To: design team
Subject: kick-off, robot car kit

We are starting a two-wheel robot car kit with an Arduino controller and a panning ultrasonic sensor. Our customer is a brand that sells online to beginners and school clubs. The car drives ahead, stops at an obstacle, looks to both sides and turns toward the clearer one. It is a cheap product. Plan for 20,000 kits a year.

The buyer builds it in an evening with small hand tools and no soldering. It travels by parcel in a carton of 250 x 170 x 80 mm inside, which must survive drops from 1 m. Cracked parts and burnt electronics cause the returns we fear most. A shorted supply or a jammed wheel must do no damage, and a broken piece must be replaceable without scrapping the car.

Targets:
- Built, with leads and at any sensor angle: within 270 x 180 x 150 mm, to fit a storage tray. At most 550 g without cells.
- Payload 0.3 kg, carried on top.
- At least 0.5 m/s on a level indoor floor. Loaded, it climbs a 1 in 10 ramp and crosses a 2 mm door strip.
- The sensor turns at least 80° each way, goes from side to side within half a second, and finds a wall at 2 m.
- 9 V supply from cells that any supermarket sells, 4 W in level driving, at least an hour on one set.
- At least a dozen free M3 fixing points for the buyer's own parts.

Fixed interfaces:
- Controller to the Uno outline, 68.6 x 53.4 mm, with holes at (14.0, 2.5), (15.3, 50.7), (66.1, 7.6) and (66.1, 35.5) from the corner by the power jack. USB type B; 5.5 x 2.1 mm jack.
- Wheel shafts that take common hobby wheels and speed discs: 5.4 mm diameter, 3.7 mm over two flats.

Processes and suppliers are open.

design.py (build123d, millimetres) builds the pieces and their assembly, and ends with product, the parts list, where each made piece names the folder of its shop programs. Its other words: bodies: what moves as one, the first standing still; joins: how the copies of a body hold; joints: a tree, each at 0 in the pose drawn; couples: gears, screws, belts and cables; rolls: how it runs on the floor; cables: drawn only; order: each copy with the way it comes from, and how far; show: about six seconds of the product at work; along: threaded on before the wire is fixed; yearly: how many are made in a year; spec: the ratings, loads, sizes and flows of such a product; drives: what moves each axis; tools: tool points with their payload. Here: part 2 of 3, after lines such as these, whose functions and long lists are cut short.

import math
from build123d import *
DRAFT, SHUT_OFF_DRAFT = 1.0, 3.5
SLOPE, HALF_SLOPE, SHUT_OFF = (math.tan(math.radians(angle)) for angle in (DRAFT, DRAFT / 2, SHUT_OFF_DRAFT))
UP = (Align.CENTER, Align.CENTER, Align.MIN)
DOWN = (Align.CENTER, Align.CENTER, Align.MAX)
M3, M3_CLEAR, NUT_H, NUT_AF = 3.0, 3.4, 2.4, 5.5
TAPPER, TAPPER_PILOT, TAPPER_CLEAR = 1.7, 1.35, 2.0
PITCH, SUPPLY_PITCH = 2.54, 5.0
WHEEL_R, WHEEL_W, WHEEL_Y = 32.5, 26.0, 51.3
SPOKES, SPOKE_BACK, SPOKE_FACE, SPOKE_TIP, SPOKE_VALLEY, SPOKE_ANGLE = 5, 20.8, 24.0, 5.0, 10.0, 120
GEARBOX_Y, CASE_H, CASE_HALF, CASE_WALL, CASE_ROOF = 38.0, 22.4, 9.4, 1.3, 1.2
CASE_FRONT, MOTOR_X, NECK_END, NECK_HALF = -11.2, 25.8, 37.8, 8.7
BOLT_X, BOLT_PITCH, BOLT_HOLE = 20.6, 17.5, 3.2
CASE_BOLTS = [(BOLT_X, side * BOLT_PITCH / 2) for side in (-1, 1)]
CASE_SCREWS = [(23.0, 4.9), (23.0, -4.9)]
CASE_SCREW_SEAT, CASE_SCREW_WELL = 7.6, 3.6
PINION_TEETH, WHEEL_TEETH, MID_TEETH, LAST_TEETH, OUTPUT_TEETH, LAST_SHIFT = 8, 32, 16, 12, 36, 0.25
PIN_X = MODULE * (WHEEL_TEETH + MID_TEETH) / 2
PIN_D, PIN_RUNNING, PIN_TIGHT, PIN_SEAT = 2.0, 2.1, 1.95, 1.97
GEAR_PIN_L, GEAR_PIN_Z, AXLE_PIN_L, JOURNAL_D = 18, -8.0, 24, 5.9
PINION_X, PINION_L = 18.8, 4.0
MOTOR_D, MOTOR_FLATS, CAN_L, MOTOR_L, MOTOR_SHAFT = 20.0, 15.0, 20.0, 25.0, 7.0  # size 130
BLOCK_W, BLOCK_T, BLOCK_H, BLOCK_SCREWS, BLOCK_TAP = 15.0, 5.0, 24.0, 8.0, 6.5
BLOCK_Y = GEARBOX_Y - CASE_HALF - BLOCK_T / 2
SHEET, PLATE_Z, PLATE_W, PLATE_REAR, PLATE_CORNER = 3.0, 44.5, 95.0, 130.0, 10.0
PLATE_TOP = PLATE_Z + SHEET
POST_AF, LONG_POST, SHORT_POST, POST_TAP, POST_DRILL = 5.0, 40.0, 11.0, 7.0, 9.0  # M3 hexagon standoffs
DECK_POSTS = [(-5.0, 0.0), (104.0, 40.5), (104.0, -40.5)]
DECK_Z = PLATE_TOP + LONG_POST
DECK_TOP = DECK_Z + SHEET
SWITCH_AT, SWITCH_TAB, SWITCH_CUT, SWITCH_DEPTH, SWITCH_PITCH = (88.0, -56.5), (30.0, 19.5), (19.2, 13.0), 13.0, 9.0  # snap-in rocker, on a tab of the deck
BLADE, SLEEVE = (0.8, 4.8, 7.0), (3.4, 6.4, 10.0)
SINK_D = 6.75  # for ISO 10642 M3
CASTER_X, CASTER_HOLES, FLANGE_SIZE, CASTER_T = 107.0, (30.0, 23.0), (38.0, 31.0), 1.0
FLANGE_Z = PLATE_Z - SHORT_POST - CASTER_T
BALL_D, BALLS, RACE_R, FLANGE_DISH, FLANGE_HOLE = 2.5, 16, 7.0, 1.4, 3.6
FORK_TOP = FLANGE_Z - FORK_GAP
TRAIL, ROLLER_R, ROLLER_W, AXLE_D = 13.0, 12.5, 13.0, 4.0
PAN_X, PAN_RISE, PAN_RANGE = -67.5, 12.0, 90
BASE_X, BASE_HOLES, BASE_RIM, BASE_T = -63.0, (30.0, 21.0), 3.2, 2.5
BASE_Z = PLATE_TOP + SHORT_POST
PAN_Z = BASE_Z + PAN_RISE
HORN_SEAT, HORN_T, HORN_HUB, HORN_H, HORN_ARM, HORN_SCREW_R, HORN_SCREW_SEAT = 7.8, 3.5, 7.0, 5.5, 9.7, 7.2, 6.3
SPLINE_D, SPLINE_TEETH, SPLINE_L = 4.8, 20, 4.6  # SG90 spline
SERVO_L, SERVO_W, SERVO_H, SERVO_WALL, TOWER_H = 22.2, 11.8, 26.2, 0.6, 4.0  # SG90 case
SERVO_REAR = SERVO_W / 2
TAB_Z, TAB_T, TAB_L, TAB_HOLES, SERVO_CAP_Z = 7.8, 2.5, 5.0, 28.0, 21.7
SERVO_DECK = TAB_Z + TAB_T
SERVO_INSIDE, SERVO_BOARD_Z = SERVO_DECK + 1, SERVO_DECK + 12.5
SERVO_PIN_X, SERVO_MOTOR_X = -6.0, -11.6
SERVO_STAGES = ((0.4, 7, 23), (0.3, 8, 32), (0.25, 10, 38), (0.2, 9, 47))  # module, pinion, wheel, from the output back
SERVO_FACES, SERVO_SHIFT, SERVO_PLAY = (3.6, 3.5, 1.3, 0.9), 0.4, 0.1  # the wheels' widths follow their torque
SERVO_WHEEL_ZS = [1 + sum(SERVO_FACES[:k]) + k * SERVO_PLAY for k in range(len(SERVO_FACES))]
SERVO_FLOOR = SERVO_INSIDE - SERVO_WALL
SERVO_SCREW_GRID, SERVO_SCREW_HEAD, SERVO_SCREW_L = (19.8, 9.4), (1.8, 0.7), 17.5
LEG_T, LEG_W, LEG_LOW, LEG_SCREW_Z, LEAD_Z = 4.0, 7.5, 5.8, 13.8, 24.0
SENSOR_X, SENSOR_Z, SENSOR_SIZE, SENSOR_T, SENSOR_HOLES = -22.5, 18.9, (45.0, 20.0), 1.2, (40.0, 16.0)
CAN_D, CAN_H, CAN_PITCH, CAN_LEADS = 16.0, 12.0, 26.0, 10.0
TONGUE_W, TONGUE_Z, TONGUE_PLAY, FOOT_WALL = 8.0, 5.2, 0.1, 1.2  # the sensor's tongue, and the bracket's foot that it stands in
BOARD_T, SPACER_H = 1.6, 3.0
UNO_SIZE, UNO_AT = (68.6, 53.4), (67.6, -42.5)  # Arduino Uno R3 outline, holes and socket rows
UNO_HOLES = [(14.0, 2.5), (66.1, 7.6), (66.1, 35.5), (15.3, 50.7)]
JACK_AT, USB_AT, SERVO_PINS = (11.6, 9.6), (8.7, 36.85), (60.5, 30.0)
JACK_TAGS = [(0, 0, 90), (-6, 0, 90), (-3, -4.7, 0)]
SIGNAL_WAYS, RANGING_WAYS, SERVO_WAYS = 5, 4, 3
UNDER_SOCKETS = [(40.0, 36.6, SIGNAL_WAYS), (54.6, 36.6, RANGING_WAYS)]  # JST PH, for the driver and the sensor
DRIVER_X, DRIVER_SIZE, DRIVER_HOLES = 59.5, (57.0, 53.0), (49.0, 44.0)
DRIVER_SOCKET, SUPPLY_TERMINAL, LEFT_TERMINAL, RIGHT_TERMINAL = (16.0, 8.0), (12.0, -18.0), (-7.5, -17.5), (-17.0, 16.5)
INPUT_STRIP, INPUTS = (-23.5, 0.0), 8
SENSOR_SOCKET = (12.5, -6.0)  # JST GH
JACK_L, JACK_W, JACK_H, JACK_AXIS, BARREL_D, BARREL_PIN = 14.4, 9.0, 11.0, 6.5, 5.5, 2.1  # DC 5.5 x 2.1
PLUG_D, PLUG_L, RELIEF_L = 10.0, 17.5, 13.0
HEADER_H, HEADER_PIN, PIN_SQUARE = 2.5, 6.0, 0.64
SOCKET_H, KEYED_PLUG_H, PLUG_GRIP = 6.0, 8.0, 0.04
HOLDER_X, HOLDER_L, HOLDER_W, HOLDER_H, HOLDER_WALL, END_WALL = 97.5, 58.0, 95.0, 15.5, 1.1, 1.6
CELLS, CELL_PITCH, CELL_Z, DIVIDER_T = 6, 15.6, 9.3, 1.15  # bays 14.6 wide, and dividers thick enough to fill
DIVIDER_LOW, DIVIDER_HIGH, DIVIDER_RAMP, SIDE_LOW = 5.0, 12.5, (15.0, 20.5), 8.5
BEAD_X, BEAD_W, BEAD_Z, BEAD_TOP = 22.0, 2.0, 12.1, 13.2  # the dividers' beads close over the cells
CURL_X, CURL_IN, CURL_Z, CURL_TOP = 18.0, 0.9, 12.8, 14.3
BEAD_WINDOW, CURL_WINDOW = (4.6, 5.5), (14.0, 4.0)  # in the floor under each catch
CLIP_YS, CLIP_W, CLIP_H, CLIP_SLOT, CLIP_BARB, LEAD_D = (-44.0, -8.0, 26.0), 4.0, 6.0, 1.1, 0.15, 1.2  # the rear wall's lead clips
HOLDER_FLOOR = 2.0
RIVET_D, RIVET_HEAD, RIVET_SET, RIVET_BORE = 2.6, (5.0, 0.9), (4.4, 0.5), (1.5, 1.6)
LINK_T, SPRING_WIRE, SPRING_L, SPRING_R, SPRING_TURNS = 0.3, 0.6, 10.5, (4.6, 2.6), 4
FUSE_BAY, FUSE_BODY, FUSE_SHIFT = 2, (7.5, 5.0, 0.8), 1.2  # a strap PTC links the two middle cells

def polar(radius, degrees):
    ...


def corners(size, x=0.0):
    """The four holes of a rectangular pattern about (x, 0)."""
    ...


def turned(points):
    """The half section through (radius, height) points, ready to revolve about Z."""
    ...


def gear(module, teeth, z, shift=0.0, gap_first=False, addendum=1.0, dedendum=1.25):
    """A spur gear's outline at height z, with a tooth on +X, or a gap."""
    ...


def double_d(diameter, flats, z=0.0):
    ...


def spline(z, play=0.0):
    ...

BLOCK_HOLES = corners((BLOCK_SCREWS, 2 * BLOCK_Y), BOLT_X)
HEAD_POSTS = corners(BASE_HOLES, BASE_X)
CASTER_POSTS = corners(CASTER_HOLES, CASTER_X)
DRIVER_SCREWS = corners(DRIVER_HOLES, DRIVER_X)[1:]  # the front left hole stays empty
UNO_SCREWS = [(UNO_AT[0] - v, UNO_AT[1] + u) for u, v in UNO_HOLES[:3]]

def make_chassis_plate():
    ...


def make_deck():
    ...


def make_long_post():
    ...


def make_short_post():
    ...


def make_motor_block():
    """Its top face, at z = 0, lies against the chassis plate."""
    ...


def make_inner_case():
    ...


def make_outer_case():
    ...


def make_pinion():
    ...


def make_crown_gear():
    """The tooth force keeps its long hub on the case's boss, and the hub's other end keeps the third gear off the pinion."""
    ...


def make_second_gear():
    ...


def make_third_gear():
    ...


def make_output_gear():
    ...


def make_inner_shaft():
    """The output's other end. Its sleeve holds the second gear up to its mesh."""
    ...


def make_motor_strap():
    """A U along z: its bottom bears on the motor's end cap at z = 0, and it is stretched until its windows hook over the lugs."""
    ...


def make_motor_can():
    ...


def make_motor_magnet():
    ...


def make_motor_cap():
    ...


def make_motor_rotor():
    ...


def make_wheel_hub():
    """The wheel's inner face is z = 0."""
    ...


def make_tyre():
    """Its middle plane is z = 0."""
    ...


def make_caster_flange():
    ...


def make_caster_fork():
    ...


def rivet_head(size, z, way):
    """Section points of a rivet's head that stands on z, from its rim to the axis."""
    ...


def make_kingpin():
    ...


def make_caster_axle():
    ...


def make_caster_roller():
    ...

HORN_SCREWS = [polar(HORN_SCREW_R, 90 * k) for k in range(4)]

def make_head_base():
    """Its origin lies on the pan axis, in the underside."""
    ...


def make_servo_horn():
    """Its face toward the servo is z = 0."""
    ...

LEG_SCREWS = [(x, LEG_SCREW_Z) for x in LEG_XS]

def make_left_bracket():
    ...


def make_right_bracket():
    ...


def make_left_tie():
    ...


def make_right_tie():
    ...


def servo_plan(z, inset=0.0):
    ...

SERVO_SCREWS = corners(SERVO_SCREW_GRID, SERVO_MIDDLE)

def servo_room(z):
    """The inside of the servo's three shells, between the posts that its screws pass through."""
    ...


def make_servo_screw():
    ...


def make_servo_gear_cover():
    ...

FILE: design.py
def make_servo_case():
    with BuildPart() as case:
        extrude(servo_plan(SERVO_DECK), SERVO_CAP_Z - SERVO_DECK)
        extrude(servo_room(SERVO_DECK), SERVO_FLOOR - SERVO_DECK, mode=Mode.SUBTRACT)
        extrude(servo_room(SERVO_INSIDE), SERVO_H, mode=Mode.SUBTRACT)
        for x, radius in ((0, 0.6), (SERVO_PIN_X, 0.5), (SERVO_MOTOR_X, 1.6)):
            with Locations((x, 0)):
                Hole(radius)
        with Locations(*SERVO_SCREWS):
            Hole(0.45)
    return case.part


def make_servo_lid():
    with BuildPart() as lid:
        extrude(servo_plan(SERVO_CAP_Z), SERVO_H - SERVO_CAP_Z)
        fillet(lid.edges().group_by(Axis.Z)[-1], 0.4)
        extrude(servo_room(SERVO_CAP_Z), SERVO_H - SERVO_CAP_Z - 1.2, mode=Mode.SUBTRACT)
        with Locations(*[(x, y, SERVO_H) for x, y in SERVO_SCREWS]):
            CounterBoreHole(0.45, SERVO_SCREW_HEAD[0] / 2 + 0.05, SERVO_SCREW_HEAD[1])
        with Locations((SERVO_REAR, 0, LEAD_Z)):
            Box(2, 4, 1.4, mode=Mode.SUBTRACT)
    return lid.part


def make_servo_motor():
    with BuildPart() as motor:
        extrude(Rot(0, 0, 90) * double_d(10, 8, SERVO_INSIDE), SERVO_BOARD_Z - SERVO_INSIDE)
        with Locations((0, 0, SERVO_INSIDE)):
            Cylinder(1.6, SERVO_WALL, align=DOWN)
        with Locations((0, 0, SERVO_INSIDE + 0.5)):
            Cylinder(3, 9.5, align=UP, mode=Mode.SUBTRACT)
        with Locations((0, 0, SERVO_DECK)):
            Cylinder(0.43, 13, align=UP, mode=Mode.SUBTRACT)
    return motor.part


def make_servo_rotor():
    (module, teeth, _), low = SERVO_STAGES[3], SERVO_WHEEL_ZS[3]
    with BuildPart() as rotor:
        extrude(gear(module, teeth, low - 0.3, SERVO_SHIFT, True, 0.8), SERVO_FACES[3] + 0.3, dir=(0, 0, 1))
        revolve(turned([(0, low), (0.4, low), (0.4, SERVO_INSIDE + 0.6), (2.8, SERVO_INSIDE + 0.6), (2.8, SERVO_INSIDE + 9.9), (0.4, SERVO_INSIDE + 9.9), (0.4, SERVO_INSIDE + 10.8), (0, SERVO_INSIDE + 10.8)]), Axis.Z)
    return rotor.part


def servo_gear(stage, on_pin):
    """The pinion of this stage, on the wheel of the stage before it."""
    low, middle = SERVO_WHEEL_ZS[stage:stage + 2]
    with BuildPart() as part:
        extrude(gear(SERVO_STAGES[stage][0], SERVO_STAGES[stage][1], low, SERVO_SHIFT, on_pin, 0.8), middle - low, dir=(0, 0, 1))
        extrude(gear(SERVO_STAGES[stage + 1][0], SERVO_STAGES[stage + 1][2], middle, -SERVO_SHIFT, on_pin), SERVO_FACES[stage + 1], dir=(0, 0, 1))
        Hole(0.54 if on_pin else 0.6)
    return part.part


def make_servo_first_gear():
    return servo_gear(2, True)


def make_servo_second_gear():
    return servo_gear(1, False)


def make_servo_third_gear():
    return servo_gear(0, True)


def make_servo_output():
    module, _, teeth = SERVO_STAGES[0]
    with BuildPart() as output:
        extrude(gear(module, teeth, SERVO_WHEEL_ZS[0], -SERVO_SHIFT, True), SERVO_FACES[0], dir=(0, 0, 1))
        extrude(spline(0), SPLINE_L, dir=(0, 0, -1))
        Cylinder(SPLINE_D / 2, SERVO_WHEEL_ZS[0], align=UP)
        Cylinder(0.55, SERVO_INSIDE + 3, align=UP)
        with Locations((0, 0, -SPLINE_L)):
            Cylinder(TAPPER_PILOT / 2, 5.4, align=UP, mode=Mode.SUBTRACT)
    return output.part


def make_servo_pin():
    with BuildPart() as pin:
        with Locations((0, 0, 0.4)):
            Cylinder(0.5, SERVO_INSIDE - 0.4, align=UP)
    return pin.part


def make_servo_pot():
    with BuildPart() as pot:
        with Locations((0, 0, SERVO_INSIDE)):
            Cylinder(4.8, 4.5, align=UP)
            Cylinder(0.6, 3.2, align=UP, mode=Mode.SUBTRACT)
            with Locations((-3.4, 0)), GridLocations(0, PITCH, 1, 3):
                Box(0.4, 0.8, SERVO_BOARD_Z - SERVO_INSIDE, align=UP)
    return pot.part


def make_servo_board():
    with BuildPart() as board:
        with Locations((-5, 0, SERVO_BOARD_Z)):
            Box(17.5, 9.6, 0.6, align=UP)
            Box(5, 4, 1.9, align=UP)
    return board.part


# ---------------------------------------------------------------- boards

def make_controller_board():
    length, width = UNO_SIZE
    with BuildPart() as board:
        with BuildSketch():
            Polygon((0, 0), (66, 0), (66, 2.5), (length, 5.1), (length, 37.9), (66, 40.4), (66, 51.8), (64.5, width), (0, width), align=None)
            with Locations(*UNO_HOLES):
                Circle(1.6, mode=Mode.SUBTRACT)
            with Locations(JACK_AT), Locations(*[Location((x, y), turn) for x, y, turn in JACK_TAGS]):
                SlotOverall(3, 1, mode=Mode.SUBTRACT)
        extrude(amount=BOARD_T)
    return board.part


def make_driver_board():
    with BuildPart() as board:
        with BuildSketch():
            RectangleRounded(*DRIVER_SIZE, 2.5)
            with Locations(*corners(DRIVER_HOLES)):
                Circle(1.6, mode=Mode.SUBTRACT)
        extrude(amount=BOARD_T)
    return board.part


def make_sensor_board():
    """The parts' side, which faces the bracket, is up."""
    with BuildPart() as board:
        with BuildSketch() as outline:
            Rectangle(*SENSOR_SIZE)
            # The tongue stands in the bracket's foot
            Rectangle(TONGUE_W, SENSOR_Z - TONGUE_Z, align=(Align.CENTER, Align.MAX))
            fillet(outline.vertices().filter_by_position(Axis.X, -TONGUE_W, TONGUE_W), 0.6)
            with Locations(*corners(SENSOR_HOLES)):
                Circle(1, mode=Mode.SUBTRACT)
        extrude(amount=SENSOR_T)
    return board.part


def make_transducer():
    with BuildPart() as can:
        Cylinder(CAN_D / 2, CAN_H, align=UP)
        fillet(can.edges().sort_by(Axis.Z)[-1], 0.6)
        with Locations((0, 0, CAN_H)):
            Cylinder(CAN_D / 2 - 1.2, 0.5, align=DOWN, mode=Mode.SUBTRACT)
    return can.part


def make_transducer_mesh():
    with BuildPart() as mesh:
        with Locations((0, 0, CAN_H - 0.5)):
            Cylinder(CAN_D / 2 - 1.2, 0.3, align=UP)
    return mesh.part


def make_power_jack():
    """Its mouth lies at x = 0 and faces -x."""
    with BuildPart() as jack:
        with BuildSketch(Plane.YZ):
            Rectangle(JACK_W, JACK_AXIS, align=(Align.CENTER, Align.MIN))
            with Locations((0, JACK_AXIS)):
                Circle(JACK_W / 2 - 0.3)
        extrude(amount=JACK_L)
        Box(3.5, JACK_W, JACK_H, align=(Align.MIN, Align.CENTER, Align.MIN))
        with BuildSketch(Plane.YZ):
            with Locations((0, JACK_AXIS)):
                Circle(BARREL_D / 2)
                Circle(BARREL_PIN / 2 - 0.05, mode=Mode.SUBTRACT)
        extrude(amount=10, mode=Mode.SUBTRACT)
    return jack.part


def make_power_plug():
    """The barrel hangs from z = 0; the grip and its ribbed sleeve stand on it."""
    with BuildPart() as plug:
        with BuildSketch():
            RegularPolygon(PLUG_D / 2, 8, major_radius=False, rotation=22.5)
        extrude(amount=PLUG_L)
        chamfer(plug.edges().group_by(Axis.Z)[-1], 1.2)
        ribs = [(3.7 - z / RELIEF_L - cut, PLUG_L + z + rise) for z in (RELIEF_L * k / 5 for k in range(5)) for cut, rise in ((1, 0), (1, 0.9), (0, 0.9), (0.1, RELIEF_L / 5))]
        revolve(turned([(0, PLUG_L), *ribs, (0, PLUG_L + RELIEF_L)]), Axis.Z)
        Cylinder(BARREL_D / 2, 9.5, align=DOWN)
        Cylinder(BARREL_PIN / 2, 9.5, align=DOWN, mode=Mode.SUBTRACT)
    return plug.part


def make_pin_strip(ways):
    with BuildPart() as header:
        with BuildSketch():
            Rectangle(PITCH - 0.6, ways * PITCH)
            with GridLocations(0, PITCH, 1, ways):
                Rectangle(PITCH, PITCH - 0.5)
        extrude(amount=HEADER_H)
        with GridLocations(0, PITCH, 1, ways):
            Box(PIN_SQUARE, PIN_SQUARE, HEADER_H + HEADER_PIN, align=UP)
    return header.part


def make_switch():
    """A snap-in rocker switch; its flange lies on the deck at z = 0, and its barbs catch under the deck."""
    length, width = SWITCH_CUT
    barb, catch_z = length / 2 + 0.4, -SHEET - 0.05
    with BuildPart() as switch:
        Box(length + 1.8, width + 2, 2, align=UP)
        with BuildSketch():
            RectangleRounded(length - 0.2, width - 0.2, 1.1)
        extrude(amount=-SWITCH_DEPTH)
        with BuildSketch(Plane.XZ):
            Polygon((0.5 - barb, catch_z - 2), (barb - 0.5, catch_z - 2), (barb, catch_z), (-barb, catch_z), align=None)
        extrude(amount=2, both=True)
        with BuildSketch(Plane.XZ):
            Polygon((-7.5, 1), (7.5, 1), (7.5, 2.5), (0, 3), (-7.5, 5), align=None)
        extrude(amount=4.5, both=True)
        with Locations(*[(side * SWITCH_PITCH / 2, 0, -SWITCH_DEPTH) for side in (-1, 1)]):
            Box(*BLADE, align=DOWN)
    return switch.part


def make_switch_sleeve():
    """The insulated end of a lead, pushed up onto one of the switch's blades; its mouth is z = 0."""
    with BuildPart() as sleeve:
        Box(*SLEEVE, align=DOWN)
        Box(BLADE[0] - PLUG_GRIP, BLADE[1] - PLUG_GRIP, BLADE[2] + 0.5, align=DOWN, mode=Mode.SUBTRACT)
    return sleeve.part


def keyed_outline(ways, pitch, grip=0.0):
    """A plug's section, with the rib that lets it in one way only."""
    with BuildSketch() as section:
        Rectangle(pitch * (ways + 0.4) + grip, 1.6 * pitch + grip)
        with Locations((0, pitch * 0.8)):
            Rectangle(pitch, pitch * 0.3)
    return section.sketch


def make_keyed_socket(ways, pitch=2.0):
    with BuildPart() as socket:
        Box(pitch * (ways + 1), 2.3 * pitch, SOCKET_H * pitch / 2, align=UP)
        extrude(Pos(0, 0, pitch / 2) * keyed_outline(ways, pitch), SOCKET_H, mode=Mode.SUBTRACT)
    return socket.part


def make_keyed_plug(ways, pitch=2.0):
    with BuildPart() as plug:
        extrude(Pos(0, 0, pitch / 2) * keyed_outline(ways, pitch, PLUG_GRIP), (KEYED_PLUG_H - 1) * pitch / 2)
    return plug.part


def make_terminal(ways, pitch, depth, height):
    """A screw terminal block; the wires enter from -y."""
    with BuildPart() as block:
        Box(ways * pitch + 0.4, depth, height, align=UP)
        chamfer(block.edges().filter_by(Axis.X).group_by(Axis.Z)[-1], depth / 6)
        with GridLocations(pitch, 0, ways, 1):
            with Locations((0, 0, height)):
                Cylinder(pitch * 0.38, 1.5, align=DOWN, mode=Mode.SUBTRACT)
                Box(0.4, pitch * 0.6, 2, align=DOWN, mode=Mode.SUBTRACT)
            with Locations((0, -depth / 2, 3)):
                Box(pitch * 0.65, depth, 2.6, mode=Mode.SUBTRACT)
    return block.part


# ---------------------------------------------------------------- cell holder

CELL_YS = [(k - (CELLS - 1) / 2) * CELL_PITCH for k in range(CELLS)]
END_INSIDE, SIDE_INSIDE = HOLDER_L / 2 - END_WALL, HOLDER_W / 2 - HOLDER_WALL
BEADS = [Pos(end * BEAD_X, y + CELL_PITCH / 2) for y in CELL_YS[:-1] for end in (-1, 1)]
CURLS = [Location((end * CURL_X, 0), turn) for end in (-1, 1) for turn in (0, 180)]


def floor_window(size, y, height):
    """The room of a post that rises through the floor to form a catch's underside."""
    with BuildPart() as room:
        with BuildSketch():
            with Locations((0, y)):
                Rectangle(*size)
        extrude(amount=height, taper=SHUT_OFF_DRAFT)
    return room.part


def bead_window():
    return floor_window(BEAD_WINDOW, 0, BEAD_Z)


def curl_window():
    return floor_window(CURL_WINDOW, SIDE_INSIDE + 0.7 - CURL_WINDOW[1] / 2, CURL_Z)


def catch(section, length, corner):
    """A wall along x with this (y, z) section; its ends lean in, and its top corners are rounded."""
    with BuildPart() as wall:
        with BuildSketch(Plane.YZ):
            Polygon(*section, align=None)
        extrude(amount=length, both=True)
        with BuildSketch(Plane.XZ) as side:
            Trapezoid(length, max(z for _, z in section), 90 - SHUT_OFF_DRAFT, align=(Align.CENTER, Align.MIN))
            fillet(side.vertices().group_by(Axis.Y)[-1], corner)
        extrude(amount=HOLDER_W, both=True, mode=Mode.INTERSECT)
    return wall.part


def divider_bead():
    """It bridges its window, so that the post under it is in one piece."""
    waist = DIVIDER_T / 2 - HALF_SLOPE * CELL_Z
    half = [(waist - HALF_SLOPE * (CELL_Z - DIVIDER_LOW), DIVIDER_LOW), (waist + HALF_SLOPE, CELL_Z + 1), (BEAD_W / 2, BEAD_Z), (waist, BEAD_TOP)]
    return catch(half + [(-y, z) for y, z in half[::-1]], BEAD_WINDOW[0], 0.5)


def side_curl():
    """A tab of the side wall that follows the cell over its axis, with a lead-in above its crest."""
    outside, inside, crest = HOLDER_W / 2 - HALF_SLOPE * CELL_Z, SIDE_INSIDE - 0.05, SIDE_INSIDE - CURL_IN
    return catch([(HOLDER_W / 2, 0), (outside, CELL_Z), (outside - 0.1, CELL_Z + 1.8), (outside - 0.4, CURL_Z), (outside - 0.75, CURL_TOP), (crest + 0.5, CURL_TOP),
                  (crest, CURL_Z), (inside - 0.2, CELL_Z + 1.8), (inside, CELL_Z), (inside + HALF_SLOPE * CELL_Z, 0)], CURL_WINDOW[0], 1.4)


def lead_clip():
    """A barbed finger outside the wall at y = 0; two leads are pressed in behind it, one over the other."""
    barb = HOLDER_FLOOR + 2 * LEAD_D + 0.4
    return catch([(-0.5, 0), (CLIP_SLOT + 1.1, 0), (CLIP_SLOT + 1, CLIP_H), (CLIP_SLOT + 0.3, CLIP_H), (CLIP_SLOT - CLIP_BARB, barb + 0.2), (CLIP_SLOT, barb - 0.2),
                  (CLIP_SLOT - 0.03, HOLDER_FLOOR), (-0.5, HOLDER_FLOOR)], CLIP_W, 0.5)


def make_cell_holder():
    with BuildPart() as holder:
        with BuildSketch():
            RectangleRounded(HOLDER_L, HOLDER_W, 1.2)
        extrude(amount=HOLDER_H, taper=DRAFT / 2)
        with BuildSketch(Plane.XY.offset(HOLDER_FLOOR)):
            Rectangle(2 * END_INSIDE - 0.1, 2 * SIDE_INSIDE - 0.2)
        extrude(amount=HOLDER_H, taper=-DRAFT / 2, mode=Mode.SUBTRACT)
        with BuildSketch(Plane.YZ) as end_view:
            Rectangle(HOLDER_W + 0.2, HOLDER_H, align=(Align.CENTER, Align.MIN))
            fillet(end_view.vertices().group_by(Axis.Y)[-1], 3)
        extrude(amount=HOLDER_L, both=True, mode=Mode.INTERSECT)
        # The side walls are low for the fingers
        with BuildSketch(Plane.XZ):
            with Locations((0, SIDE_LOW)):
                Trapezoid(2 * END_INSIDE - 0.2, HOLDER_H, 90 + DRAFT / 2, align=(Align.CENTER, Align.MIN))
        extrude(amount=HOLDER_W, both=True, mode=Mode.SUBTRACT)
        # Dividers: low in the middle, and notched at the end where a link passes
        with BuildPart(mode=Mode.PRIVATE) as divider:
            with BuildSketch(Plane.YZ):
                Trapezoid(DIVIDER_T, HOLDER_H, 90 - DRAFT / 2, align=(Align.CENTER, Align.MIN))
            extrude(amount=END_INSIDE + 0.5, both=True)
            with BuildSketch(Plane.XZ):
                end, (foot, head) = END_INSIDE + 0.5, DIVIDER_RAMP
                Polygon((-end, 0.5), (end, 0.5), (end, DIVIDER_HIGH), (head, DIVIDER_HIGH), (foot, DIVIDER_LOW), (-foot, DIVIDER_LOW), (-head, DIVIDER_HIGH),
                        (2.2 - end, DIVIDER_HIGH), (2 - end, 5.5), (-end, 5.5), align=None)
            extrude(amount=DIVIDER_T, both=True, mode=Mode.INTERSECT)
        with Locations(*[Location((0, y + CELL_PITCH / 2), 180 * (k % 2)) for k, y in enumerate(CELL_YS[:-1])]):
            add(divider.part)
        # Each cell snaps in past a catch on either side, at both its ends
        for places, window, wall in ((BEADS, bead_window(), divider_bead()), (CURLS, curl_window(), side_curl())):
            with Locations(*places):
                add(window, mode=Mode.SUBTRACT)
                add(wall)
        clip = lead_clip()
        with Locations(*[Location((HOLDER_L / 2, y), -90) for y in CLIP_YS]):
            add(clip)
        with Locations(Plane.YZ), Locations(*[(y, CELL_Z) for y in CELL_YS]):
            Cylinder(RIVET_D / 2 + 0.05, 2 * HOLDER_L, mode=Mode.SUBTRACT)
        # The rear posts' screws hold it to the deck
        with Locations(*[(x - HOLDER_X, y, HOLDER_FLOOR) for x, y in DECK_POSTS[1:]]):
            CounterSinkHole(M3_CLEAR / 2, SINK_D / 2, counter_sink_angle=90)
    return holder.part


def holder_rivet(grip):
    """Semi-tubular: its head stands on z = grip inside the holder, and its tail is rolled over under z = 0."""
    (d, h), (bore, depth) = RIVET_SET, RIVET_BORE
    with BuildPart() as rivet:
        revolve(turned([(0, depth - h), (bore / 2, depth - h), (bore / 2, -h / 2), (bore / 2 + h / 2, -h), (d / 2 - h / 2, -h), (d / 2, -h / 2), (d / 2, 0), (RIVET_D / 2, 0), (RIVET_D / 2, grip)]
                       + rivet_head(RIVET_HEAD, grip, 1)), Axis.Z)
    return rivet.part


END_GRIP = END_WALL - 0.05
CONTACT_GRIP, SPRING_GRIP = END_GRIP + LINK_T, END_GRIP + LINK_T + SPRING_WIRE


def make_contact_rivet():
    return holder_rivet(CONTACT_GRIP)


def make_spring_rivet():
    return holder_rivet(SPRING_GRIP)


LINK_EYE, LINK_NECK, TAG_L = 5.0, 2.0, 6.0


def make_cell_link():
    with BuildPart() as link:
        with BuildSketch():
            Rectangle(CELL_PITCH, LINK_NECK)
            with GridLocations(CELL_PITCH, 0, 2, 1):
                Circle(LINK_EYE / 2)
                Circle(RIVET_D / 2 + 0.05, mode=Mode.SUBTRACT)
        extrude(amount=LINK_T)
    return link.part


def make_solder_tag():
    with BuildPart() as tag:
        with BuildSketch():
            Circle(LINK_EYE / 2)
            with Locations((TAG_L / 2, 0)):
                SlotOverall(TAG_L, LINK_NECK)
            Circle(RIVET_D / 2 + 0.05, mode=Mode.SUBTRACT)
        extrude(amount=LINK_T)
    return tag.part


def make_fuse():
    """It takes a link's place: both its nickel tabs are pierced for the rivets, and its body lies clear of the spring."""
    with BuildPart() as fuse:
        with BuildSketch():
            SlotCenterToCenter(CELL_PITCH, LINK_EYE)
            with GridLocations(CELL_PITCH, 0, 2, 1):
                Circle(RIVET_D / 2 + 0.05, mode=Mode.SUBTRACT)
        extrude(amount=LINK_T)
        with Locations((FUSE_SHIFT, 0)):
            Box(*FUSE_BODY, align=UP)
    return fuse.part


def spring_arcs():
    """The wire's centre line: a flat eye for the rivet, half a turn outward, then the cone in quarter turns."""
    eye, z = (RIVET_D + SPRING_WIRE) / 2 + 0.05, SPRING_WIRE / 2
    arcs = [Edge.make_three_point_arc((*polar(eye, -80), z), (*polar(eye, 50), z), (-eye, 0, z))]
    count = 4 * SPRING_TURNS
    points = [(SPRING_R[0], 0, z)]
    for k in range(1, count + 1):
        points.append((*polar(SPRING_R[0] + (SPRING_R[1] - SPRING_R[0]) * k / count, 90 * k), z + (SPRING_L - SPRING_WIRE) * (k - 0.5) / (count - 0.5)))
    for point in points:
        arcs.append(Edge.make_tangent_arc(arcs[-1] @ 1, arcs[-1] % 1, point))
    return arcs


def make_cell_spring():
    with BuildPart() as spring:
        path = Wire(spring_arcs())
        with BuildSketch(Plane(path @ 0, z_dir=path % 0)):
            Circle(SPRING_WIRE / 2)
        sweep(path=path)
    return spring.part


# ---------------------------------------------------------------- standard parts

def pan_screw(d, length, head_d, head_h, point):
    """A cross-recessed pan head; the shank hangs from z = 0."""
    with BuildPart() as screw:
        Cylinder(head_d / 2, head_h, align=UP)
        fillet(screw.edges().sort_by(Axis.Z)[-1], head_h / 2)
        revolve(turned([(0, 0), (d / 2, 0), (d / 2, point - length), (max(d / 2 - point, 0.15), -length), (0, -length)]), Axis.Z)
        with BuildSketch(Plane.XY.offset(head_h)):
            Rectangle(head_d * 0.54, d / 4)
            Rectangle(d / 4, head_d * 0.54)
        extrude(amount=-head_h * 0.6, mode=Mode.SUBTRACT)
    return screw.part


def make_screw(length):
    return pan_screw(M3, length, 5.6, 2.4, 0.35)


def make_tapping_screw(length):
    return pan_screw(TAPPER, length, 3.2, 1.4, 1.35)


def make_sunk_screw(length):
    with BuildPart() as screw:
        revolve(turned([(0, 0), (3.36, 0), (M3 / 2, -1.86), (M3 / 2, 0.3 - length), (M3 / 2 - 0.3, -length), (0, -length)]), Axis.Z)
        with BuildSketch():
            RegularPolygon(1, 6, major_radius=False)
        extrude(amount=-1.3, mode=Mode.SUBTRACT)
    return screw.part


def make_nut():
    with BuildPart() as nut:
        with BuildSketch():
            RegularPolygon(NUT_AF / 2, 6, major_radius=False)
        extrude(amount=NUT_H)
        revolve(turned([(M3 / 2, 0), (2.7, 0), (3.4, 0.45), (3.4, NUT_H - 0.45), (2.7, NUT_H), (M3 / 2, NUT_H)]), Axis.Z, mode=Mode.INTERSECT)
    return nut.part


def make_spacer():
    with BuildPart() as spacer:
        Cylinder(2.5, SPACER_H, align=UP)
        Hole(1.6)
    return spacer.part


def make_dowel(length):
    with BuildPart() as pin:
        Cylinder(PIN_D / 2, length, align=UP)
        chamfer(pin.edges().filter_by(GeomType.CIRCLE), 0.2)
    return pin.part


def make_ball():
    with BuildPart() as ball:
        Sphere(BALL_D / 2)
    return ball.part


# ---------------------------------------------------------------- places

FLIP = Rot(180, 0, 0)
SIDES = (-1, 1)  # left, right
GEARBOXES = [Location(Plane((0, side * GEARBOX_Y, WHEEL_R), x_dir=(1, 0, 0), z_dir=(0, side, 0))) for side in SIDES]
MOTORS = [box * Location(Plane((MOTOR_X, 0, 0), x_dir=(0, -1, 0), z_dir=(-1, 0, 0))) * Rot(0, 0, 180) for box in GEARBOXES]
SHAFTS = [box * Rot(0, 0, SPOKE_ANGLE) for box in GEARBOXES]
WHEELS = [shaft * Pos(0, 0, WHEEL_Y - GEARBOX_Y) for shaft in SHAFTS]
CASTER = Pos(CASTER_X, 0)
ROLLER = CASTER * Pos(TRAIL, 0, ROLLER_R) * Rot(90, 0, 0)
HEAD = Pos(PAN_X, 0, PAN_Z)
BASE = Pos(PAN_X, 0, BASE_Z)
HORN = BASE * Pos(0, 0, HORN_SEAT + HORN_T)
BRACKET = HEAD * Rot(90, 0, 0)
SENSOR = HEAD * Location(Plane((SENSOR_X - SENSOR_T, 0, SENSOR_Z), x_dir=(0, 1, 0), z_dir=(1, 0, 0)))
CANS = [SENSOR * Pos(side * CAN_PITCH / 2, 0) * FLIP for side in SIDES]
SENSOR_PLUG = SENSOR * Pos(*SENSOR_SOCKET, SENSOR_T)
UNO = Pos(*UNO_AT, DECK_TOP + SPACER_H) * Rot(0, 0, 90)
JACK = UNO * Pos(JACK_AT[0] - 13.7, JACK_AT[1], BOARD_T)
PLUG = JACK * Pos(0, 0, JACK_AXIS) * Rot(0, -90, 0)
SERVO_SOCKET = UNO * Pos(*SERVO_PINS, BOARD_T) * Rot(0, 0, 90)
UNO_SOCKETS = [UNO * Pos(x, y) * FLIP for x, y, _ in UNDER_SOCKETS]
DRIVER = Pos(DRIVER_X, 0, PLATE_TOP + SPACER_H)
ON_DRIVER = DRIVER * Pos(0, 0, BOARD_T)
DRIVER_PLUG = ON_DRIVER * Pos(*DRIVER_SOCKET) * Rot(0, 0, 90)
TERMINALS = [ON_DRIVER * Pos(*LEFT_TERMINAL), ON_DRIVER * Pos(*RIGHT_TERMINAL) * Rot(0, 0, 180), ON_DRIVER * Pos(*SUPPLY_TERMINAL)]
HOLDER = Pos(HOLDER_X, 0, DECK_TOP)
SWITCH = Pos(*SWITCH_AT, DECK_TOP)
SWITCH_SLEEVES = [SWITCH * Pos(side * SWITCH_PITCH / 2, 0, -SWITCH_DEPTH - 0.2) for side in SIDES]


def bay(k, end):
    """The outside of the front (-1) or rear (1) end wall at cell k, counted from the left; z points into the holder."""
    return HOLDER * Location(Plane((end * (HOLDER_L / 2 - 0.06), CELL_YS[k], CELL_Z), x_dir=(0, 1, 0), z_dir=(-end, 0, 0)))


# The cells lie head to tail. Plus is the first contact, at the rear left; minus the last spring, at the rear right.
CONTACTS = [bay(k, (-1) ** k) for k in range(CELLS)]
SPRINGS = [bay(k, -(-1) ** k) for k in range(CELLS)]
LINKS = [place * Pos(CELL_PITCH / 2, 0, END_GRIP) for place in SPRINGS[:-1]]
TAGS = [place * Pos(0, 0, -LINK_T) for place in (CONTACTS[0], SPRINGS[-1])]
# Both tags point down and inward, to the leads that run along the wall's foot
TAG_PLACES = [place * Rot(0, 0, turn) for place, turn in zip(TAGS, (45, 135))]
CONTACT_RIVETS, SPRING_RIVETS = [TAGS[0], *CONTACTS[1:]], [*SPRINGS[:-1], TAGS[1]]
SPRING_SEATS = [place * Pos(0, 0, CONTACT_GRIP) for place in SPRING_RIVETS]

if __name__ == "__main__":
    long_post, short_post, block, spacer, nut, ball = make_long_post(), make_short_post(), make_motor_block(), make_spacer(), make_nut(), make_ball()
    screw_6, screw_8, screw_12, screw_30, sunk_screw = make_screw(6), make_screw(8), make_screw(12), make_screw(30), make_sunk_screw(10)
    long_tapper, short_tapper, servo_screw = make_tapping_screw(12), make_tapping_screw(5), make_servo_screw()
    inner_case, outer_case, strap, pinion = make_inner_case(), make_outer_case(), make_motor_strap(), make_pinion()
    crown, second, third, output, inner_shaft = make_crown_gear(), make_second_gear(), make_third_gear(), make_output_gear(), make_inner_shaft()
    gear_pin, axle_pin = make_dowel(GEAR_PIN_L), make_dowel(AXLE_PIN_L)
    can, magnet, cap, rotor = make_motor_can(), make_motor_magnet(), make_motor_cap(), make_motor_rotor()
    hub, tyre, transducer, mesh = make_wheel_hub(), make_tyre(), make_transducer(), make_transducer_mesh()
    contact_rivet, spring_rivet, link, tag, spring = make_contact_rivet(), make_spring_rivet(), make_cell_link(), make_solder_tag(), make_cell_spring()
    signal_socket, signal_plug = make_keyed_socket(SIGNAL_WAYS), make_keyed_plug(SIGNAL_WAYS)
    switch_sleeve = make_switch_sleeve()
    bolts = [box * Pos(x, y) for box in GEARBOXES for x, y in CASE_BOLTS]
    assembly = Compound(children=[
        Pos(0, 0, PLATE_Z) * make_chassis_plate(),  # Chassis plate-1
        Pos(0, 0, DECK_Z) * make_deck(),  # Deck-1
        *[Pos(x, y, PLATE_TOP) * long_post for x, y in DECK_POSTS],  # Long post
        *[Pos(x, y, PLATE_TOP) * short_post for x, y in HEAD_POSTS],  # Short post
        *[Pos(x, y, PLATE_Z - SHORT_POST) * short_post for x, y in CASTER_POSTS],  # Short post
        *[Pos(x, y, PLATE_TOP) * screw_8 for x, y in BLOCK_HOLES + CASTER_POSTS],  # Screw
        *[Pos(x, y, PLATE_Z) * FLIP * screw_8 for x, y in HEAD_POSTS + DECK_POSTS],  # Screw
        *[Pos(x, y, BASE_Z + BASE_T) * screw_8 for x, y in HEAD_POSTS],  # Screw
        *[Pos(x, y, DECK_TOP) * screw_8 for x, y in DECK_POSTS[:1]],  # Screw

        *[Pos(BOLT_X, side * BLOCK_Y, PLATE_Z) * block for side in SIDES],  # Motor block
        *[box * FLIP * inner_case for box in GEARBOXES],  # Gearbox inner half
        *[box * outer_case for box in GEARBOXES],  # Gearbox outer half
        *[box * Pos(x, y, CASE_SCREW_SEAT) * long_tapper for box in GEARBOXES for x, y in CASE_SCREWS],  # Long tapping screw
        *[bolt * Pos(0, 0, -CASE_HALF - BLOCK_T) * FLIP * screw_30 for bolt in bolts],  # Gearbox bolt
        *[bolt * Pos(0, 0, CASE_HALF) * nut for bolt in bolts],  # Nut
        *[motor * can for motor in MOTORS],  # Motor can
        *[motor * Rot(0, 0, turn) * magnet for motor in MOTORS for turn in (0, 180)],  # Motor magnet
        *[motor * cap for motor in MOTORS],  # Motor end cap
        *[motor * rotor for motor in MOTORS],  # Motor rotor
        *[motor * Pos(0, 0, -MOTOR_L) * Rot(0, 0, 90) * strap for motor in MOTORS],  # Motor strap
        *[motor * Pos(0, 0, MOTOR_X - PINION_X - PINION_L) * pinion for motor in MOTORS],  # Pinion
        *[box * Pos(PIN_X, 0, GEAR_PIN_Z) * gear_pin for box in GEARBOXES],  # Gear pin
        *[box * Pos(0, 0, -AXLE_PIN_L / 2) * axle_pin for box in GEARBOXES],  # Axle pin
        *[box * Pos(PIN_X, 0) * crown for box in GEARBOXES],  # Crown gear
        *[box * second for box in GEARBOXES],  # Second gear
        *[box * Pos(PIN_X, 0) * third for box in GEARBOXES],  # Third gear
        *[shaft * output for shaft in SHAFTS],  # Output gear
        *[shaft * FLIP * inner_shaft for shaft in SHAFTS],  # Inner shaft
        *[wheel * hub for wheel in WHEELS],  # Wheel hub
        *[wheel * Pos(0, 0, WHEEL_W / 2) * tyre for wheel in WHEELS],  # Tyre

        CASTER * make_caster_flange(),  # Caster flange-1
        CASTER * make_kingpin(),  # Caster kingpin-1
        CASTER * make_caster_fork(),  # Caster fork-1
        *[CASTER * Pos(*polar(RACE_R, 360 * k / BALLS), FLANGE_Z - BALL_D / 2) * ball for k in range(BALLS)],  # Caster ball
        ROLLER * make_caster_axle(),  # Caster axle-1
        ROLLER * make_caster_roller(),  # Caster roller-1
        *[Pos(x, y, FLANGE_Z) * FLIP * screw_6 for x, y in CASTER_POSTS],  # Caster screw

        BASE * make_head_base(),  # Head base-1
        HORN * make_servo_horn(),  # Servo horn-1
        *[BASE * Pos(x, y, HORN_SCREW_SEAT) * FLIP * short_tapper for x, y in HORN_SCREWS],  # Short tapping screw
        HORN * Pos(0, 0, -HORN_H) * FLIP * short_tapper,  # Short tapping screw-5
        HEAD * make_servo_gear_cover(),  # Servo gear cover-1
        HEAD * make_servo_case(),  # Servo case-1
        HEAD * make_servo_lid(),  # Servo lid-1
        *[HEAD * Pos(x, y, SERVO_H - SERVO_SCREW_HEAD[1]) * servo_screw for x, y in SERVO_SCREWS],  # Servo screw
        HEAD * make_servo_output(),  # Servo output-1
        HEAD * Pos(SERVO_PIN_X, 0) * make_servo_pin(),  # Servo pin-1
        HEAD * Pos(SERVO_PIN_X, 0) * make_servo_third_gear(),  # Servo third gear-1
        HEAD * make_servo_second_gear(),  # Servo second gear-1

        HEAD * Pos(SERVO_PIN_X, 0) * make_servo_first_gear(),  # Servo first gear-1
        HEAD * Pos(SERVO_MOTOR_X, 0) * make_servo_motor(),  # Servo motor-1
        HEAD * Pos(SERVO_MOTOR_X, 0) * make_servo_rotor(),  # Servo rotor-1
        HEAD * make_servo_pot(),  # Servo potentiometer-1
        HEAD * make_servo_board(),  # Servo amplifier-1
        BRACKET * make_left_bracket(),  # Left bracket-1
        BRACKET * make_right_bracket(),  # Right bracket-1
        *[BRACKET * Pos(x, z, LEG_W) * long_tapper for x, z in LEG_SCREWS],  # Long tapping screw
        SENSOR * make_sensor_board(),  # Sensor board-1
        *[place * transducer for place in CANS],  # Transducer
        *[place * mesh for place in CANS],  # Transducer mesh
        SENSOR_PLUG * make_keyed_socket(RANGING_WAYS, 1.25),  # Sensor socket-1
        SENSOR_PLUG * make_keyed_plug(RANGING_WAYS, 1.25),  # Sensor plug-1
        HEAD * make_left_tie(),  # Left tie-1
        HEAD * make_right_tie(),  # Right tie-1

        DRIVER * make_driver_board(),  # Driver board-1
        ON_DRIVER * Pos(*INPUT_STRIP) * make_pin_strip(INPUTS),  # Input header-1
        TERMINALS[0] * make_terminal(4, PITCH, 6.5, 8.5),  # Left motor terminal-1
        TERMINALS[1] * make_terminal(2, PITCH, 6.5, 8.5),  # Right motor terminal-1
        TERMINALS[2] * make_terminal(2, SUPPLY_PITCH, 7.6, 10),  # Supply terminal-1
        *[Pos(x, y, PLATE_TOP) * spacer for x, y in DRIVER_SCREWS],  # Spacer
        *[Pos(x, y, PLATE_Z) * FLIP * screw_12 for x, y in DRIVER_SCREWS],  # Board screw
        *[Pos(x, y, PLATE_TOP + SPACER_H + BOARD_T) * nut for x, y in DRIVER_SCREWS],  # Nut

        UNO * make_controller_board(),  # Controller board-1
        JACK * make_power_jack(),  # Power jack-1
        PLUG * make_power_plug(),  # Power plug-1
        SERVO_SOCKET * make_keyed_socket(SERVO_WAYS),  # Servo socket-1
        SERVO_SOCKET * make_keyed_plug(SERVO_WAYS),  # Servo plug-1
        *[place * signal_socket for place in (DRIVER_PLUG, UNO_SOCKETS[0])],  # Signal socket
        *[place * signal_plug for place in (DRIVER_PLUG, UNO_SOCKETS[0])],  # Signal plug
        UNO_SOCKETS[1] * make_keyed_socket(RANGING_WAYS),  # Ranging socket-1
        UNO_SOCKETS[1] * make_keyed_plug(RANGING_WAYS),  # Ranging plug-1
        *[Pos(x, y, DECK_TOP) * spacer for x, y in UNO_SCREWS],  # Spacer
        *[Pos(x, y, DECK_TOP + SPACER_H + BOARD_T) * screw_12 for x, y in UNO_SCREWS],  # Board screw
        *[Pos(x, y, DECK_Z) * FLIP * nut for x, y in UNO_SCREWS],  # Nut

        SWITCH * make_switch(),  # Switch-1
        *[place * switch_sleeve for place in SWITCH_SLEEVES],  # Switch sleeve
        HOLDER * make_cell_holder(),  # Cell holder-1
        *[Pos(x, y, DECK_TOP + HOLDER_FLOOR) * sunk_screw for x, y in DECK_POSTS[1:]],  # Sunk screw
        *[place * link for k, place in enumerate(LINKS) if k != FUSE_BAY],  # Cell link
        *[place * tag for place in TAG_PLACES],  # Solder tag
        LINKS[FUSE_BAY] * make_fuse(),  # Fuse-1
        *[place * contact_rivet for place in CONTACT_RIVETS],  # Contact rivet
        *[place * spring_rivet for place in SPRING_RIVETS],  # Spring rivet
        *[place * spring for place in SPRING_SEATS],  # Cell spring
    ])


# ---------------------------------------------------------------- product

def copies(piece, *numbers):
    return [f"{piece}-{n}" for n in numbers]


def run(first, last):
    return range(first, last + 1)


def made(piece, material, finish, **more):
    return {piece: {"folder": piece.lower().replace(" ", "_"), "material": material, "finish": finish, **more}}


def bought(piece, name, finish, material, grams, **more):
    return {piece: {"bought": name, "finish": finish, "material": material, "grams": grams, **more}}


def tapped(start, end):
    return {"male": False, "d": M3, "pitch": 0.5, "from": [0, 0, start], "to": [0, 0, end]}


YELLOW, WHITE, BLACK, SERVO_BLUE = "#e8dc14 plastic", "#f0eee6 plastic", "#161618 plastic", "#2a2fc0 plastic"
MOTOR = "size 130 brushed DC motor, 3 to 9 V, 10500 rpm at 6 V, 2.6 mN m and 1.2 A stalled, with knurled shaft and 100 nF suppressor"
SERVO = "SG90 micro servo, 4.8 V, 0.18 N m, 261:1 gearbox with potentiometer"
TRANSDUCER = "40 kHz ultrasonic transducer, 16 mm"

PIECES = {
    **made("Chassis plate", "PC", "#4d4148 plastic"),  # the sheet is smoked and lets light through
    **made("Deck", "PC", "clear"),
    **made("Motor block", "aluminium 6061-T6", "aluminium"),
    **made("Gearbox inner half", "ABS", YELLOW),
    **made("Gearbox outer half", "ABS", YELLOW),
    **made("Motor strap", "TPU", "clear"),
    **made("Pinion", "acetal (POM)", WHITE),
    **made("Crown gear", "acetal (POM)", WHITE),
    **made("Second gear", "acetal (POM)", WHITE),
    **made("Third gear", "acetal (POM)", WHITE),
    **made("Output gear", "acetal (POM)", WHITE),
    **made("Inner shaft", "acetal (POM)", WHITE),
    **made("Wheel hub", "ABS", YELLOW),
    **made("Tyre", "TPE", "black rubber"),
    **made("Caster flange", "steel DC01", "zinc steel"),
    **made("Caster fork", "steel DC01", "zinc steel"),
    **made("Caster kingpin", "cold-heading steel C10C", "zinc steel", set=True),
    **made("Caster axle", "cold-heading steel C10C", "zinc steel", set=True),
    **made("Caster roller", "PA6", WHITE),
    **made("Head base", "ABS", BLACK),
    **made("Servo horn", "PA6", WHITE),
    **made("Left bracket", "ABS", BLACK),
    **made("Right bracket", "ABS", BLACK),
    **made("Sensor board", "FR4", "#2c5f96 plastic"),
    **made("Driver board", "FR4", "#d01c28 plastic"),
    **made("Controller board", "FR4", "#1d5aa0 plastic"),
    **made("Cell holder", "PP", BLACK),
    **made("Cell link", "brass C260", "nickel"),
    **made("Solder tag", "brass C260", "tin"),
    **made("Contact rivet", "brass C260", "brass", set=True),
    **made("Spring rivet", "brass C260", "brass", set=True),
    **made("Cell spring", "spring steel", "nickel", flexible=True),
    "Screw": {"bought": "ISO7045 M3x8"},
    "Caster screw": {"bought": "ISO7045 M3x6"},
    "Board screw": {"bought": "ISO7045 M3x12"},
    "Gearbox bolt": {"bought": "ISO7045 M3x30"},
    "Sunk screw": {"bought": "ISO10642 M3x10", "finish": "zinc steel"},
    "Nut": {"bought": "ISO4032 M3"},
    "Long tapping screw": {"bought": "TAPPING 1.7x12"},
    "Short tapping screw": {"bought": "TAPPING 1.7x5"},
    "Gear pin": {"bought": f"ISO2338 2x{GEAR_PIN_L}"},
    "Caster ball": {"bought": f"BALL {BALL_D}"},
    **bought("Axle pin", f"ground steel gear shaft 2 x {AXLE_PIN_L}, length within 0.05", "steel", "steel", 0.6),
    **bought("Long post", "brass hexagon standoff M3 x 40, tapped at both ends", "brass", "brass C360", 6.3, threads=[tapped(0, POST_TAP), tapped(LONG_POST, LONG_POST - POST_TAP)]),
    **bought("Short post", "brass hexagon standoff M3 x 11, tapped through", "brass", "brass C360", 1.4, threads=[tapped(0, SHORT_POST)]),
    **bought("Spacer", "nylon spacer 3.2 x 5 x 3", WHITE, "PA6", 0.05),
    **bought("Motor can", MOTOR, "zinc steel", "steel DC01", 6),
    **bought("Motor magnet", MOTOR, "dark grey plastic", "ferrite", 1.9),
    **bought("Motor end cap", MOTOR, BLACK, "PA6", 1),
    **bought("Motor rotor", MOTOR, "copper", "steel", 6.5),
    **bought("Servo gear cover", SERVO, SERVO_BLUE, "PC", 0.9),
    **bought("Servo case", SERVO, SERVO_BLUE, "PC", 0.8),
    **bought("Servo lid", SERVO, SERVO_BLUE, "PC", 0.4),
    **bought("Servo screw", SERVO, "nickel", "steel", 0.08),
    **bought("Servo output", SERVO, WHITE, "acetal (POM)", 0.4),
    **bought("Servo third gear", SERVO, WHITE, "acetal (POM)", 0.35),
    **bought("Servo second gear", SERVO, WHITE, "acetal (POM)", 0.15),
    **bought("Servo first gear", SERVO, WHITE, "acetal (POM)", 0.1),
    **bought("Servo pin", SERVO, "steel", "steel", 0.07),
    **bought("Servo motor", SERVO, "zinc steel", "steel", 2.8),
    **bought("Servo rotor", SERVO, "copper", "steel", 1.4),
    **bought("Servo potentiometer", SERVO, "#6fcf6a plastic", "PA6", 1),
    **bought("Servo amplifier", SERVO, "#1e7a48 plastic", "FR4", 0.6),
    **bought("Transducer", TRANSDUCER, "aluminium", "aluminium", 2),
    **bought("Transducer mesh", TRANSDUCER, "#262626 plastic", "PA6", 0.05),
    **bought("Left tie", "soft tinned tie wire, 0.5 mm", "tin", "copper", 0.06, flexible=True),
    **bought("Right tie", "soft tinned tie wire, 0.5 mm", "tin", "copper", 0.06, flexible=True),
    **bought("Fuse", "resettable PTC strap fuse, 1.75 A hold, 15 V, with pierced tabs", "nickel", "nickel", 0.3),
    **bought("Power jack", "DC barrel jack 5.5 x 2.1, 2.5 A", BLACK, "PBT-GF30", 1.3),
    **bought("Power plug", "DC barrel plug 5.5 x 2.1, 2.5 A", "#2c2c30 plastic", "PVC", 4),
    **bought("Switch", "snap-in rocker switch, on-off, 6 A, for a 19.2 x 13 cut-out in a 3 mm panel, with 4.8 mm blades", BLACK, "PA6", 5),
    **bought("Switch sleeve", "insulated push-on receptacle, 4.8 mm", "#c8202c plastic", "PA6", 0.5),
    **bought("Servo socket", "JST PH socket, 3 ways", WHITE, "PA6", 0.2),
    **bought("Input header", "pin header 1 x 8, 2.54 mm", "#e6d23c plastic", "PBT-GF30", 0.5),
    **bought("Servo plug", "JST PH plug, 3 ways", WHITE, "PA6", 0.2),
    **bought("Signal socket", "JST PH socket, 5 ways", WHITE, "PA6", 0.3),
    **bought("Signal plug", "JST PH plug, 5 ways", WHITE, "PA6", 0.3),
    **bought("Ranging socket", "JST PH socket, 4 ways", WHITE, "PA6", 0.25),
    **bought("Ranging plug", "JST PH plug, 4 ways", WHITE, "PA6", 0.25),
    **bought("Sensor socket", "JST GH socket, 4 ways", WHITE, "PA6", 0.1),
    **bought("Sensor plug", "JST GH plug, 4 ways", WHITE, "PA6", 0.1),
    **bought("Left motor terminal", "screw terminal block, 4 ways, 2.54 mm, 6 A", "#38b078 plastic", "PA6", 1.6),
    **bought("Right motor terminal", "screw terminal block, 2 ways, 2.54 mm, 6 A", "#38b078 plastic", "PA6", 0.8),
    **bought("Supply terminal", "screw terminal block, 2 ways, 5 mm, 10 A", "#1f5cc8 plastic", "PA6", 1.8),
}

ABOVE, BELOW, AHEAD, BEHIND, LEFT, RIGHT = [0, 0, 1], [0, 0, -1], [-1, 0, 0], [1, 0, 0], [0, -1, 0], [0, 1, 0]
SERVO_FIXED = [f"Servo {part}-1" for part in ("gear cover", "case", "lid", "pin", "motor", "potentiometer", "amplifier")] + copies("Servo screw", *run(1, 4))
SERVO_TRAIN = [("third gear", SERVO_PIN_X), ("second gear", 0), ("first gear", SERVO_PIN_X), ("rotor", SERVO_MOTOR_X)]
ON_DRIVER_BOARD = ["Left motor terminal-1", "Right motor terminal-1", "Supply terminal-1", "Signal socket-1", "Input header-1"]
TRANSDUCERS = copies("Transducer", 1, 2) + copies("Transducer mesh", 1, 2)


def put(names, way=None, travel=30):
    names = [names] if isinstance(names, str) else names
    return {"put": names, "from": way, "travel": travel} if way else {"put": names}


def hinge(name, on, at, axis, **more):
    return {"name": name, "type": "hinge", "on": on, "moves": name, "at": at, "axis": axis, **more}


BODIES = {
    "frame": ["Chassis plate-1"],
    "head pan": SERVO_FIXED + TRANSDUCERS + copies("Long tapping screw", 5, 6)
    + ["Left bracket-1", "Right bracket-1", "Sensor board-1", "Sensor socket-1", "Sensor plug-1", "Left tie-1", "Right tie-1"],
    "caster swivel": ["Caster fork-1", "Caster axle-1", *copies("Caster ball", *run(1, BALLS))],
    "caster roller": ["Caster roller-1"],
}
JOINTS = [
    hinge("head pan", "frame", [PAN_X, 0, PAN_Z], ABOVE, range=[-PAN_RANGE, PAN_RANGE]),
    hinge("caster swivel", "frame", [CASTER_X, 0, FORK_TOP], ABOVE),
    hinge("caster roller", "caster swivel", [CASTER_X + TRAIL, 0, ROLLER_R], LEFT),
]
JOINS = [
    ["Caster kingpin-1", "Caster flange-1", "stake"], ["Caster axle-1", "Caster fork-1", "stake"],
    *[[f"{side} tie-1", other, "tie"] for side in ("Left", "Right") for other in ("Sensor board-1", f"{side} bracket-1")],
    *[[part, "Sensor board-1", "solder"] for part in ("Transducer-1", "Transducer-2", "Sensor socket-1")],
    *[[part, "Driver board-1", "solder"] for part in ON_DRIVER_BOARD],
    *[[part, "Controller board-1", "solder"] for part in ("Power jack-1", "Servo socket-1", "Signal socket-2", "Ranging socket-1")],
    ["Power plug-1", "Power jack-1", "press"], ["Servo plug-1", "Servo socket-1", "press"],
    ["Switch-1", "Deck-1", "snap"], *[[sleeve, "Switch-1", "press"] for sleeve in copies("Switch sleeve", 1, 2)],
    *[[f"{name} plug-{n}", f"{name} socket-{n}", "press"] for name, n in (("Signal", 1), ("Signal", 2), ("Ranging", 1), ("Sensor", 1))],
    *[[f"{kind} rivet-{n}", "Cell holder-1", "stake"] for kind in ("Contact", "Spring") for n in run(1, CELLS)],
]
COUPLES, DRIVES, GEARMOTOR_STEPS = [], [], []

# The servo's output stands still in the horn, and its train turns in the case
driver, driver_copy, way = "head pan", "Servo output-1", 1
for (part, x), (_, pinion_teeth, wheel_teeth) in zip(SERVO_TRAIN, SERVO_STAGES):
    name, copy = f"servo {part}", f"Servo {part}-1"
    BODIES[name] = [copy]
    JOINTS.append(hinge(name, "head pan", [PAN_X + x, 0, PAN_Z + TOWER_H], ABOVE))
    COUPLES.append({"follows": name, "drive": driver, "ratio": way * wheel_teeth / pinion_teeth, "between": [copy, driver_copy]})
    driver, driver_copy, way = name, copy, -1
DRIVES.append({"joint": "head pan", "by": ["Servo motor-1", "Servo rotor-1"], "rated": 0.06, "peak": 0.18, "speed": 500})

for n, side, label in ((1, -1, "left"), (2, 1, "right")):
    outward, inward, y = [0, side, 0], [0, -side, 0], side * GEARBOX_Y
    BODIES[f"{label} wheel"] = [f"{piece}-{n}" for piece in ("Output gear", "Axle pin", "Inner shaft", "Wheel hub", "Tyre")]
    JOINTS.append(hinge(f"{label} wheel", "frame", [0, y, WHEEL_R], LEFT))
    driver, driver_copy = f"{label} wheel", f"Output gear-{n}"
    for part, pieces, x, axis, ratio in (("third gear", ["Third gear"], PIN_X, LEFT, -OUTPUT_TEETH / LAST_TEETH),
                                         ("second gear", ["Second gear"], 0, LEFT, -WHEEL_TEETH / MID_TEETH),
                                         ("crown gear", ["Crown gear"], PIN_X, LEFT, -WHEEL_TEETH / MID_TEETH),
                                         ("rotor", ["Pinion", "Motor rotor"], MOTOR_X, BEHIND, -side * WHEEL_TEETH / PINION_TEETH)):
        name = f"{label} {part}"
        BODIES[name] = [f"{piece}-{n}" for piece in pieces]
        JOINTS.append(hinge(name, "frame", [x, y, WHEEL_R], axis))
        COUPLES.append({"follows": name, "drive": driver, "ratio": ratio, "between": [BODIES[name][0], driver_copy]})
        driver, driver_copy = name, BODIES[name][0]
    DRIVES.append({"joint": f"{label} wheel", "by": [f"Motor can-{n}", f"Motor rotor-{n}"], "rated": 0.03, "peak": 0.08, "speed": 1320})
    JOINS += [[f"{a}-{n}", f"{b}-{n}", how] for a, b, how in (
        ("Pinion", "Motor rotor", "press"), ("Axle pin", "Inner shaft", "press"), ("Axle pin", "Output gear", "press"), ("Wheel hub", "Output gear", "press"),
        ("Tyre", "Wheel hub", "press"), ("Gear pin", "Gearbox inner half", "press"), ("Motor strap", "Gearbox inner half", "snap"), ("Motor strap", "Gearbox outer half", "snap"))]
    pair = (2 * n - 1, 2 * n)
    GEARMOTOR_STEPS += [
        {"group": f"{label} motor", "steps": [put([f"Motor can-{n}", f"Motor end cap-{n}", f"Motor rotor-{n}", *copies("Motor magnet", *pair)]), put(f"Pinion-{n}", AHEAD, 10)]},
        {"group": f"{label} axle", "steps": [put(f"Inner shaft-{n}"), put(f"Axle pin-{n}", outward)]},
        # Teeth, pins and journals are greased before the case is closed
        {"group": f"{label} gearmotor", "steps": [
            put(f"Gearbox inner half-{n}"),
            *[put(item, outward, 40) for item in (f"Gear pin-{n}", f"@{label} axle", f"Crown gear-{n}", f"Second gear-{n}", f"@{label} motor",
                                                  f"Third gear-{n}", f"Output gear-{n}", f"Gearbox outer half-{n}")],
            put(copies("Long tapping screw", *pair), outward), put(f"Motor strap-{n}", BEHIND),
            put(f"Motor block-{n}", inward), put(copies("Gearbox bolt", *pair), inward, 40), put(copies("Nut", *pair), outward)]},
        {"group": f"{label} wheel", "steps": [put(f"Wheel hub-{n}"), put(f"Tyre-{n}", inward, 40)]},
    ]


def into_holder(piece, numbers):
    """Steps that bring these copies up to their end wall from inside."""
    return [put(f"{piece}-{n}", list(place.z_axis.direction), 12) for n, place in numbers]


ORDER = [
    *GEARMOTOR_STEPS,
    {"group": "caster", "steps": [
        put("Caster fork-1"), *[put(ball, ABOVE) for ball in copies("Caster ball", *run(1, BALLS))], put("Caster flange-1", ABOVE), put("Caster kingpin-1", BELOW),
        put("Caster roller-1", BELOW), put("Caster axle-1", RIGHT, 40),
        put(copies("Short post", *run(5, 8)), ABOVE), put(copies("Caster screw", 1, 2), BELOW),
        {"put": copies("Caster screw", 3, 4), "path": [[0, 0, -6.1], [20, 0, 0]]}]},
    {"group": "sensor", "steps": [put("Sensor board-1"), put("Sensor socket-1", BEHIND), put(TRANSDUCERS, AHEAD)]},
    {"group": "servo", "steps": [put(SERVO_FIXED + ["Servo output-1"] + [f"Servo {part}-1" for part, _ in SERVO_TRAIN])]},
    {"group": "bracket", "steps": [
        put("Right bracket-1"), put("@servo", LEFT), put("@sensor", AHEAD), put("Left bracket-1", LEFT), put(copies("Long tapping screw", 5, 6), LEFT),
        {"put": ["Left tie-1", "Right tie-1"], "in_place": "tied"}]},
    {"group": "head", "steps": [
        put("Head base-1"), put("Servo horn-1", ABOVE), put(copies("Short tapping screw", *run(1, 4)), BELOW),
        put(copies("Short post", *run(1, 4)), BELOW), put(copies("Screw", *run(16, 19)), ABOVE), put("@bracket", ABOVE, 20), put("Short tapping screw-5", BELOW)]},
    {"group": "driver", "steps": [put("Driver board-1"), put(ON_DRIVER_BOARD, ABOVE)]},
    {"group": "controller", "steps": [put("Controller board-1"), put(["Power jack-1", "Servo socket-1"], ABOVE), put(["Signal socket-2", "Ranging socket-1"], BELOW)]},
    {"group": "holder", "steps": [
        put("Cell holder-1"), put([*copies("Cell link", *run(1, CELLS - 2)), "Fuse-1"], ABOVE), put(copies("Solder tag", 1, 2), BEHIND),
        *into_holder("Cell spring", enumerate(SPRINGS, 1)), *into_holder("Spring rivet", enumerate(SPRINGS, 1)), *into_holder("Contact rivet", enumerate(CONTACTS, 1))]},
    {"group": "deck", "steps": [
        put("Deck-1"), put(copies("Long post", 1, 2, 3), BELOW), put("@holder", ABOVE), put(["Screw-20", *copies("Sunk screw", 1, 2)], ABOVE),
        put("Switch-1", ABOVE), put(copies("Switch sleeve", 1, 2), BELOW),
        put(copies("Spacer", 4, 5, 6), ABOVE), put("@controller", ABOVE), put(copies("Board screw", 4, 5, 6), ABOVE), put(copies("Nut", 8, 9, 10), BELOW),
        put(["Signal plug-2", "Ranging plug-1"], BELOW)]},
    put("Chassis plate-1"),
    put(copies("Board screw", 1, 2, 3), BELOW), put(copies("Spacer", 1, 2, 3), ABOVE), put("@driver", ABOVE), put(copies("Nut", 5, 6, 7), ABOVE),
    put("@left gearmotor", BELOW), put("@right gearmotor", BELOW), put(copies("Screw", *run(1, 4)), ABOVE),
    put("@caster", BELOW), put(copies("Screw", *run(5, 8)), ABOVE),
    put("@head", ABOVE), put(copies("Screw", *run(9, 12)), BELOW),
